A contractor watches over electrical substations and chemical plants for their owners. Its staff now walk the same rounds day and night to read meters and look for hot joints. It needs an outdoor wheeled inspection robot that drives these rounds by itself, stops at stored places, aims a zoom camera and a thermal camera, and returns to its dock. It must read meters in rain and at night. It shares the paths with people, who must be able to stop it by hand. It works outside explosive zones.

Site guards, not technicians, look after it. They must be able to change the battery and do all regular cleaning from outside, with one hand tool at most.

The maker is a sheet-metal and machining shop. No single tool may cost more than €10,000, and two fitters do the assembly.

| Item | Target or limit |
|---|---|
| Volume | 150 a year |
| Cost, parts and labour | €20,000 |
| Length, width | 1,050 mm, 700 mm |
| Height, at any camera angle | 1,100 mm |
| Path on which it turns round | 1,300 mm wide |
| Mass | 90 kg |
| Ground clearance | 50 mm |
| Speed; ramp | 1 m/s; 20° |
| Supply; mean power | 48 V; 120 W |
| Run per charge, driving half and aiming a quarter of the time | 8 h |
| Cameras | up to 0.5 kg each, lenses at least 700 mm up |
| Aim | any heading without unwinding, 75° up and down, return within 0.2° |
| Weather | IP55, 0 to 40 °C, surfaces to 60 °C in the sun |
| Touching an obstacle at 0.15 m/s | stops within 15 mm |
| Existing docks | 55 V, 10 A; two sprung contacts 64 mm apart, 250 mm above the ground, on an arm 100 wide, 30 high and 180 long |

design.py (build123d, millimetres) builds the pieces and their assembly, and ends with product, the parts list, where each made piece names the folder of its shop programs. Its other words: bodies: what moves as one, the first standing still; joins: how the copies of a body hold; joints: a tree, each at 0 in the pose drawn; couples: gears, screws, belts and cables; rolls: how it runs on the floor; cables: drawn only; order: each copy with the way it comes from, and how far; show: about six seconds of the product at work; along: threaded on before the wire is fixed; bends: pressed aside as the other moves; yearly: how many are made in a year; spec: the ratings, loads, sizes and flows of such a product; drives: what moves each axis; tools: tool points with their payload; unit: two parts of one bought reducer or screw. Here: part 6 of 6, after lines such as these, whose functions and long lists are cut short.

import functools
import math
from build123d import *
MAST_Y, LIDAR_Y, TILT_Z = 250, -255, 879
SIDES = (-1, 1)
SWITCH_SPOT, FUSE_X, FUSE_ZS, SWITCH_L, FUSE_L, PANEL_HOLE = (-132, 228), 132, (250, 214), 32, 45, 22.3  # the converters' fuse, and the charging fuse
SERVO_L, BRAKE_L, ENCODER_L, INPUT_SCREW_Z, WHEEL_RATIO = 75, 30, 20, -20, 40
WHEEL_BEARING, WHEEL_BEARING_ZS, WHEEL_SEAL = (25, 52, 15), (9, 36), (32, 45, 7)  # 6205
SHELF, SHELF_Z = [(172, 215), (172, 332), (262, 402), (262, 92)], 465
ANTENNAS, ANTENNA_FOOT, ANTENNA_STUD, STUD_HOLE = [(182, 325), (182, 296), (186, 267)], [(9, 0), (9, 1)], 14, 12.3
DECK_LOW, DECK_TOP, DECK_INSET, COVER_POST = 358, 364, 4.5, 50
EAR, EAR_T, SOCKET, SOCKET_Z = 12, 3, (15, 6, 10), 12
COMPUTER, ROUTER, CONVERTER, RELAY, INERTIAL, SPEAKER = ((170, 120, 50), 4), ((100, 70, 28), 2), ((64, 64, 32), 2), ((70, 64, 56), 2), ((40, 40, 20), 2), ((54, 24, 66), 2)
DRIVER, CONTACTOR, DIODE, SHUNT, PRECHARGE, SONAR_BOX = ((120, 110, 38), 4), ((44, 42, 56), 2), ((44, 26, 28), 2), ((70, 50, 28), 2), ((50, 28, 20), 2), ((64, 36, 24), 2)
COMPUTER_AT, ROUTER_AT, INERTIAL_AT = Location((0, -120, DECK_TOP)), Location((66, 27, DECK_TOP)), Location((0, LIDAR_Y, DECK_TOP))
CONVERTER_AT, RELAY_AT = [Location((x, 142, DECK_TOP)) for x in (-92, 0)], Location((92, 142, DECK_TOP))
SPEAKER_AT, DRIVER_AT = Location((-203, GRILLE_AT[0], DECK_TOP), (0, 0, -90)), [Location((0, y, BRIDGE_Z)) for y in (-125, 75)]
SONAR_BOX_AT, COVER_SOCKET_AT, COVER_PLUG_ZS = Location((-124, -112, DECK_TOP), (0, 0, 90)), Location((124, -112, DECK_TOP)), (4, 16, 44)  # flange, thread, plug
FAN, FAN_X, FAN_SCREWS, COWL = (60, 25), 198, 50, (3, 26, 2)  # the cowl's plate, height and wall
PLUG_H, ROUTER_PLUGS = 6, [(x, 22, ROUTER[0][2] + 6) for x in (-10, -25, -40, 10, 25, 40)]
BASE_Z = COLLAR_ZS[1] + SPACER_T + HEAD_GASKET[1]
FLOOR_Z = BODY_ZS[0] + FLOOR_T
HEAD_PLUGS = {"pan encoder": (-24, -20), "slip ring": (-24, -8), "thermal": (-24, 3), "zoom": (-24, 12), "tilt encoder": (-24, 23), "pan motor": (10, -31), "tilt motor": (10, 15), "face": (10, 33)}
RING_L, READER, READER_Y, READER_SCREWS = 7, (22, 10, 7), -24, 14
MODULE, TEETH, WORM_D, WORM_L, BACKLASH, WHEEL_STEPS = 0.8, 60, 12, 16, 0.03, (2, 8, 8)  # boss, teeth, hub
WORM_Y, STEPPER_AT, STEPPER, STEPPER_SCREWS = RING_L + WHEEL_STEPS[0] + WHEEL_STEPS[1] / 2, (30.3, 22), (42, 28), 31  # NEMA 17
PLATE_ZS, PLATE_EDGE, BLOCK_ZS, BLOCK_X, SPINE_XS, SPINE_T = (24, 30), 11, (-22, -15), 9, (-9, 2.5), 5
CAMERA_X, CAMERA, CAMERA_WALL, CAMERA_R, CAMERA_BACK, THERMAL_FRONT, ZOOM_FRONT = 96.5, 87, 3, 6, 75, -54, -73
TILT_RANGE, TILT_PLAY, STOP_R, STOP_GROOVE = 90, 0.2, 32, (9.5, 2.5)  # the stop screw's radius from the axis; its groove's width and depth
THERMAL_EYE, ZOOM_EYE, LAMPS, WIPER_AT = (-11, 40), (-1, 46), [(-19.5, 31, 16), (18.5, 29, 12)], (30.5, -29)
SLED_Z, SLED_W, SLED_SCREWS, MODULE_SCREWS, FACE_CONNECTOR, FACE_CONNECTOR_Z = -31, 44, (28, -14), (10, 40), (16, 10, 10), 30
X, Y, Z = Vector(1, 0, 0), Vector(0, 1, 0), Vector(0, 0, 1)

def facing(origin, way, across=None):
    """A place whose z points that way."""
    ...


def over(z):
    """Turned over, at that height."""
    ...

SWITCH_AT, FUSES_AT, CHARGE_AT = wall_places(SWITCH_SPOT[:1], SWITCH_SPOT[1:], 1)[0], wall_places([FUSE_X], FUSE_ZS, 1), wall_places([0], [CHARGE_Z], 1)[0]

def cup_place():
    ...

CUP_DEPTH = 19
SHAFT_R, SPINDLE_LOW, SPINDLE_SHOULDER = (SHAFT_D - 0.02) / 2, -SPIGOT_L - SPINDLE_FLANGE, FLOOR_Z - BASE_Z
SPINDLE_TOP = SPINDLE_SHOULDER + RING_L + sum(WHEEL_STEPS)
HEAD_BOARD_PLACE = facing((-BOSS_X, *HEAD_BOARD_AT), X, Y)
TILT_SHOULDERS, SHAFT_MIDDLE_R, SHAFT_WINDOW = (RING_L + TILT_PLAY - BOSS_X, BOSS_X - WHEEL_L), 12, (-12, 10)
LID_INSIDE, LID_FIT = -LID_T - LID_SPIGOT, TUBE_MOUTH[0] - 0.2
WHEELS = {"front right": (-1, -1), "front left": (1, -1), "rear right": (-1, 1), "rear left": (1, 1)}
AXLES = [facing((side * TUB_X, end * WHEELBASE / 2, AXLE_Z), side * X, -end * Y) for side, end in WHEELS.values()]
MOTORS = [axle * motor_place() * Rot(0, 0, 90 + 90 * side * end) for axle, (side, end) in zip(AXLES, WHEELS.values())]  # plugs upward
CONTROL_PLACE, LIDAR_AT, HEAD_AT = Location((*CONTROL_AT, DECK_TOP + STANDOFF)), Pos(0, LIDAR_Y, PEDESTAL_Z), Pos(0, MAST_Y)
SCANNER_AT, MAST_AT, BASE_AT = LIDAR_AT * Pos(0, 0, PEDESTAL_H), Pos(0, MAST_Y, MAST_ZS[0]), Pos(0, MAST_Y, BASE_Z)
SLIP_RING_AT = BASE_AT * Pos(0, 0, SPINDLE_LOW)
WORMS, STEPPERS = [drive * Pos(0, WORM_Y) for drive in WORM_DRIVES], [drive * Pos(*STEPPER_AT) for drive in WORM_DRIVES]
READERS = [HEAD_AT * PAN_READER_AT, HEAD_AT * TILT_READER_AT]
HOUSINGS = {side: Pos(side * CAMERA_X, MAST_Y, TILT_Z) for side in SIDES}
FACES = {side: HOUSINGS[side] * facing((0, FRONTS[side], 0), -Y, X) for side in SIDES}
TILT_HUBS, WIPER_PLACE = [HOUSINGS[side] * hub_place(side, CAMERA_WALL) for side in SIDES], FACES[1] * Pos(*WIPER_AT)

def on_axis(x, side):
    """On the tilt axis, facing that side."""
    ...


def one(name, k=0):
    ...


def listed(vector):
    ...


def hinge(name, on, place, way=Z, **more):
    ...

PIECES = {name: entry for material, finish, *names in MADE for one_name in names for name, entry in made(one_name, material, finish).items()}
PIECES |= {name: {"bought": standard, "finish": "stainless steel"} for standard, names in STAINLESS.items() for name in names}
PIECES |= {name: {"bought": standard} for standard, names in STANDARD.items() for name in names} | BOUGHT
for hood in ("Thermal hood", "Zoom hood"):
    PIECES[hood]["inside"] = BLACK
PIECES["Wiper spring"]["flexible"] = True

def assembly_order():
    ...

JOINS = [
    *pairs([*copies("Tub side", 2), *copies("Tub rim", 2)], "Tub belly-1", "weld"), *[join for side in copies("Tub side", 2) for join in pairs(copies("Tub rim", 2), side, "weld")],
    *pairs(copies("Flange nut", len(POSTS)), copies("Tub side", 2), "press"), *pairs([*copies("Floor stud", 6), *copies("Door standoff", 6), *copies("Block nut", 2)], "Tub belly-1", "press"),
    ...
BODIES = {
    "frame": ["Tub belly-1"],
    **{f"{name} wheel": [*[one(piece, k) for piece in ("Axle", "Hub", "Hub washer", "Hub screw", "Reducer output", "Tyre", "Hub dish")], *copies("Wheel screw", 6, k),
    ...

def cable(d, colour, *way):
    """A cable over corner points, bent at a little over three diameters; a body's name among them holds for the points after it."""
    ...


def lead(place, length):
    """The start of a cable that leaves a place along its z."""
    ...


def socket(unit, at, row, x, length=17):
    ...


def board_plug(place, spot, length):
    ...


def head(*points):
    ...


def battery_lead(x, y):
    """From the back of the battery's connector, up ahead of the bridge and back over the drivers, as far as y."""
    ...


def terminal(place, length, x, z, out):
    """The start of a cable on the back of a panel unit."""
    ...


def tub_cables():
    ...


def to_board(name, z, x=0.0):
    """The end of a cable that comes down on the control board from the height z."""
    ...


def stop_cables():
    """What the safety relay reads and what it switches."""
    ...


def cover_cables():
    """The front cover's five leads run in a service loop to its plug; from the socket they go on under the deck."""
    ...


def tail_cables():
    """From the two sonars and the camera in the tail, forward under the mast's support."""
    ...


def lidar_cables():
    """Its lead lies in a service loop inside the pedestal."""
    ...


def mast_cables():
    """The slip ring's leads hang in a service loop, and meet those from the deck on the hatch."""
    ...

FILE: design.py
def deck_cables():
    (high, low), level = CONVERTER_AT, DECK_TOP + SOCKET_Z
    runs = [cable(3, "red", *terminal(FUSES_AT[0], FUSE_L, 5, 0, 17), (80, 212, 330), (-82, 205, 330), *socket(CONVERTER, high, 1, 10, 28)[::-1]),
            cable(3, "black", *battery_lead(3, 100), (10, 140, 312), (10, 205, 312), *socket(CONVERTER, low, 1, 10, 28)[::-1]),
            cable(4, "black", *socket(CONVERTER, high, 1, -10, 15), (-102, 192, 410), (-10, 192, 410), *socket(CONVERTER, low, 1, -10, 15)[::-1]),
            cable(4, "red", *socket(CONVERTER, high, -1, -10), (-102, 90, 405), *to_board("supply", 405)),
            cable(4, "red", *socket(CONVERTER, low, -1, -10), (-10, 90, 412), (0, 20, 412), (0, -35, 412), *socket(COMPUTER, COMPUTER_AT, 1, 0, 22)[::-1]),
            cable(3, "red", *socket(CONVERTER, low, -1, 10), *socket(ROUTER, ROUTER_AT, 1, -30, 14)[::-1]),
            cable(4, "blue", *socket(ROUTER, ROUTER_AT, -1, -10, 14), *socket(COMPUTER, COMPUTER_AT, 1, 40, 14)[::-1]),
            cable(3, "grey", *socket(COMPUTER, COMPUTER_AT, 1, -20, 14), (-20, -43, 402), *to_board("computer", 402)),
            cable(4, "grey", *socket(DRIVER, DRIVER_AT[0], 1, -40), (-40, -50, 300), (-40, -30, 330), (-40, -30, 406), *to_board("drivers", 406)),
            cable(3, "grey", *battery_lead(-3, 30), (-40, 88, 298), (-40, 88, 402), *to_board("battery", 402)),
            cable(3, "grey", *socket(INERTIAL, INERTIAL_AT, 1, 0, 14), *socket(COMPUTER, COMPUTER_AT, -1, -20, 14)[::-1]),
            cable(3, "black", *socket(SPEAKER, SPEAKER_AT, 1, -10, 14), (-150, -190, 400), (-60, -194, 400), *socket(COMPUTER, COMPUTER_AT, -1, -60, 11)[::-1]),
            cable(3, "grey", *socket(SONAR_BOX, SONAR_BOX_AT, 1, -10, 18), (-163, -122, 405), *to_board("sonars", 405)),
            cable(3, "grey", *lead(cup_place() * over(-CUP_DEPTH - 30), 32), (-36, -325, 402), (-36, -215, 432), (-89, -60, 432), *to_board("range sensor", 432)),
            *[cable(2, "black", (side * (FAN_X - FAN[0] / 2), 15, level + 4), (side * 150, 15, level + 4), (side * 140, 15, 415), *to_board(name, 415))
              for side, name in zip(SIDES, ("right fan", "left fan"))]]
    for k, (side, (x, y)) in enumerate((side, spot) for side in SIDES for spot in ANTENNAS):
        z = 432 + 4 * (k % 3)
        runs.append(cable(2.5, "black", (side * x, y, SHELF_Z - ANTENNA_STUD), (side * x, y, z), (side * 140, y - 15, z), (side * 140, 120, z), *lead(ROUTER_AT * Pos(ROUTER_PLUGS[k]), z - 398)[::-1]))
    return runs


def head_cables():
    place, rotor_top, over_spindle = HEAD_AT * HEAD_BOARD_PLACE, BASE_Z + SPINDLE_LOW + 9, BASE_Z + SPINDLE_TOP + 5
    to_plug = lambda name, length=12: board_plug(place, HEAD_PLUGS[name], length)[::-1]
    runs = [cable(2.5, "grey", "slip ring", *head((0, 2, rotor_top)), "pan", *head((0, 2, over_spindle), (-6, 24, over_spindle)), *to_plug("slip ring")),
            cable(2.5, "black", "pan", *lead(STEPPERS[0] * Pos(6, 0) * over(PLATE_ZS[0] - STEPPER[1]), 7), *to_plug("pan motor", 7)),
            cable(2.5, "black", "pan", *lead(STEPPERS[1] * facing((0, STEPPER[0] / 2, 12), Y), 8), *to_plug("tilt motor", 8)),
            cable(2, "green", "pan", *lead(READERS[0] * facing((-READER[0] / 2, 0, 3.5), -X), 17), *head((-28, 12, FLOOR_Z + 3.5), (-26, 12, 858)), *to_plug("pan encoder", 19)),
            cable(2, "green", "pan", *lead(READERS[1] * facing((-READER[0] / 2, 0, 3.5), -X), 24), *head((-20, 12, 914)), *to_plug("tilt encoder"))]
    for side, name in zip(SIDES, ("thermal", "zoom")):
        x, outside = SHAFT_WINDOW[0] + 1.5 * side, lambda *points: [HOUSINGS[side].position + Vector(side * u, v, w) for u, v, w in points]
        to_camera = lambda z: ["tilt", *head((x, 0, TILT_Z + z)), *outside((-26, 0, z), (-26, 62, z), (-8, 62, z), (-8, 52, z))]
        runs += [cable(2.5, "blue", "slip ring", *head((1.5 * side, -1.5, rotor_top)), "pan", *head((1.5 * side, -1.5, over_spindle), (x, -40, over_spindle), (x, -40, TILT_Z - 1.5)), *to_camera(-1.5)),
                 cable(2.5, "red", "pan", *to_plug(name, x + 29.5)[::-1], *head((x, 24, 912), (x, -36, 912), (x, -36, TILT_Z + 1.5)), *to_camera(1.5))]
    # The lead of lamps and wiper has a service loop beside the zoom camera, so that it is plugged with the face held off the tube.
    zoom, x, over_lens = (lambda *points: [HOUSINGS[1].position + Vector(p) for p in points]), SHAFT_WINDOW[0], FACE_CONNECTOR_Z
    to_face = lambda x, z, y: zoom((x, y, z), (x, ZOOM_FRONT - LID_INSIDE + FACE_CONNECTOR[2], z))
    runs += [cable(2, "orange", "pan", *to_plug("face", 14)[::-1], *head((x, 24, 916), (x, -32, 916), (x, -32, TILT_Z + 3.1)), "tilt", *head((x, 0, TILT_Z + 3.1)),
                   *zoom((-26, 0, 3.1), (-29, 48, 18), (-29, 48, 34), (-29, -40, 34)), *to_face(0, over_lens + 3, -40)),
             cable(1.5, "orange", "tilt", *zoom((WIPER_AT[0], -27, -12), (WIPER_AT[0], -27, 5), (WIPER_AT[0], -41, 22)), *to_face(0, over_lens - 3, -41))]
    return runs + [cable(1.5, "red", "tilt", *zoom((x, ZOOM_FRONT + 14, z), (x, -44, z)), *to_face(math.copysign(5, x), over_lens, -44)) for x, z, _ in LAMPS]


product = {
    "name": "Outdoor wheeled inspection robot",
    "yearly": 150,
    "pieces": PIECES,
    "bodies": BODIES,
    "joins": JOINS,
    "joints": [
        *[hinge(f"{name} wheel", "frame", AXLES[k] * Pos(0, 0, WHEEL_BEARING_ZS[1]), side * Z) for k, (name, (side, _)) in enumerate(WHEELS.items())],
        *[hinge(f"{name} rotor", "frame", MOTORS[k]) for k, name in enumerate(WHEELS)],
        hinge("pan", "frame", BASE_AT),
        hinge("slip ring", "frame", SLIP_RING_AT),
        hinge("tilt", "pan", on_axis(0, -1), range=[-TILT_RANGE, TILT_RANGE]),
        *[hinge(f"{name} {part}", "pan", places[k]) for k, name in enumerate(("pan", "tilt")) for part, places in (("worm", WORMS), ("rotor", STEPPERS))],
        hinge("wiper", "tilt", WIPER_PLACE, range=[0, 80]),
    ],
    "couples": [
        *[{"follows": f"{name} rotor", "drive": f"{name} wheel", "ratio": WHEEL_RATIO, "between": [one("Reducer input", k), one("Reducer output", k)], "unit": True} for k, name in enumerate(WHEELS)],
        *[couple for k, name in enumerate(("pan", "tilt")) for couple in (
            {"follows": f"{name} worm", "drive": name, "ratio": SIDES[k] * TEETH, "between": [one("Worm", k), one("Worm wheel", k)]},
            {"follows": f"{name} rotor", "drive": f"{name} worm", "between": [one("Motor pulley", k), one("Worm pulley", k)], "belt": one("Belt", k)})],
        {"follows": "slip ring", "drive": "pan", "ratio": 1, "cable": True},  # the rotor is drawn round by its own leads
    ],
    "bends": [["Wiper blade-1", name] for name in ("Zoom face-1", "Glass window-1", "Infrared lamp-1")],
    "rolls": {"along": [0, -1, 0], "wheels": [[f"{name} wheel", one("Tyre", k)] for k, name in enumerate(WHEELS)]},
    "drives": [
        # 0.64 N m x 40 x 0.9 at 3000 rpm; the reducer limits the peak
        *[{"joint": f"{name} wheel", "by": [one("Wheel motor", k), one("Wheel rotor", k)], "rated": 23, "peak": 60, "speed": 450, "brake": True} for k, name in enumerate(WHEELS)],
        # 0.095 N m x 2 x 60 x 0.4 when slow, and 0.065 N m at 800 rpm; the worms hold without power
        *[{"joint": name, "by": [one("Stepper", k), one("Stepper shaft", k)], "rated": 3, "peak": 4.5, "speed": speed} for k, (name, speed) in enumerate((("pan", 30), ("tilt", 40)))],
        {"joint": "wiper", "by": ["Wiper servo-1", "Wiper spline-1"], "rated": 0.08, "peak": 0.2, "speed": 300},
    ],
    "tools": [{"on": f"{name} face-1", "at": listed(FACES[side].position), "payload_kg": 0.5} for name, side in (("Thermal", -1), ("Zoom", 1))],
    # 48 V, 40 A: battery with its own fuse, blind-mate connector, main switch with breaker, contactor, two servo drivers (red and black, 6 mm2).
    #   Each driver feeds two wheel motors, 15 A at the peak (orange), and reads their encoders (green). A relay contact charges the drivers through 47 ohm
    #   for half a second before the contactor closes; the shunt regulator on their side of it takes the braking energy that the battery cannot.
    # Charging, 55 V, 10 A: contact, 16 A fuse, diode, battery (2.5 mm2). The diode keeps the contacts dead away from the dock.
    # Both converters hang on a 10 A fuse between the main switch and the contactor (1.5 mm2).
    # 24 V, 5 A: one converter feeds the control board. Its fused outputs go to the drivers' logic (with CAN, grey), the safety relay, both fans, the sonars' controller,
    #   the range sensor, the status lamp and, through the slip ring, the head board's logic, the cameras and their lamps (with RS-485, grey).
    # 24 V, switched: two more fused branches pass the safety relay's contacts (yellow). One opens the four brakes (orange) with 24 V, 1.2 A, for 0.3 s, and then
    #   holds them with 12 V, 0.6 A; the other feeds both steppers and the wiper's servo, 0.6 A, on a way of its own in the slip ring.
    # 12 V, 8 A: a second converter feeds the computer and the router. Lidar, inertial unit, nose and docking camera, microphone and speaker hang on the computer, the antennas on the router.
    # Buses: RS-485 has 120 ohm at both ends and is biased to 0.27 V on the control board. CAN has 120 ohm on the control board, and the rear driver's terminator at its far end.
    # Head: the head board drives both steppers (0.7 A, black), reads both encoders (5 V, green), feeds both cameras (24 V, red), switches both lamps (24 V) and
    #   drives the wiper's servo (5 V, orange). The cameras' Ethernet (blue) runs through the tilt shaft and the slip ring to the router.
    # Stop: the button (yellow) and both contact edges (black) go to the safety relay. With no processor in the way it drops the contactor, the drivers' torque enable,
    #   the brakes' supply and the head's motor supply. It closes again only if the contactor's mirror contact has returned and, after the button, on the reset button.
    #   The board's RUN output parks the robot on its brakes. Its BACK_OFF output mutes one pressed edge for two seconds, to creep clear; the button is never muted.
    #   The key switch feeds the brakes past the relay, so that the robot can be pushed, and its second pole holds the relay off meanwhile.
    #   It takes the robot's own 24 V or, if the robot is dead, 24 V, 1.2 A from any outside pack at the recovery inlet (red), which has a fuse and a diode of its own.
    # Lidar and sonars stop the robot from patrol speed. It docks and reverses at 0.15 m/s at most, watched by the tail's sonars and steered to the dock's mark by the docking camera.
    #   The edges are the last resort at that speed: with 50 ms for relay and brakes it stops in 9 of their 13 of overtravel.
    "cables": tub_cables() + stop_cables() + deck_cables() + cover_cables() + tail_cables() + lidar_cables() + mast_cables() + head_cables(),
    "order": assembly_order(),
    "show": [
        {"move": {"roll": 600, "pan": -90}, "seconds": 1.5},
        {"move": {"tilt": 60}, "seconds": 0.8},
        {"move": {"tilt": -35, "wiper": 80}, "seconds": 1},
        {"move": {"tilt": 0, "wiper": 0}, "seconds": 0.6},
        {"move": {"pan": 100, "tilt": 15}, "seconds": 1.5},
        {"move": {"roll": 0, "pan": 0, "tilt": 0}, "seconds": 1.5},
    ],
    "spec": {"size": [630, 935, 950], "grams": 80000, "volts": 48, "watts": 120, "ip": 55, "run_hours": 8},
}
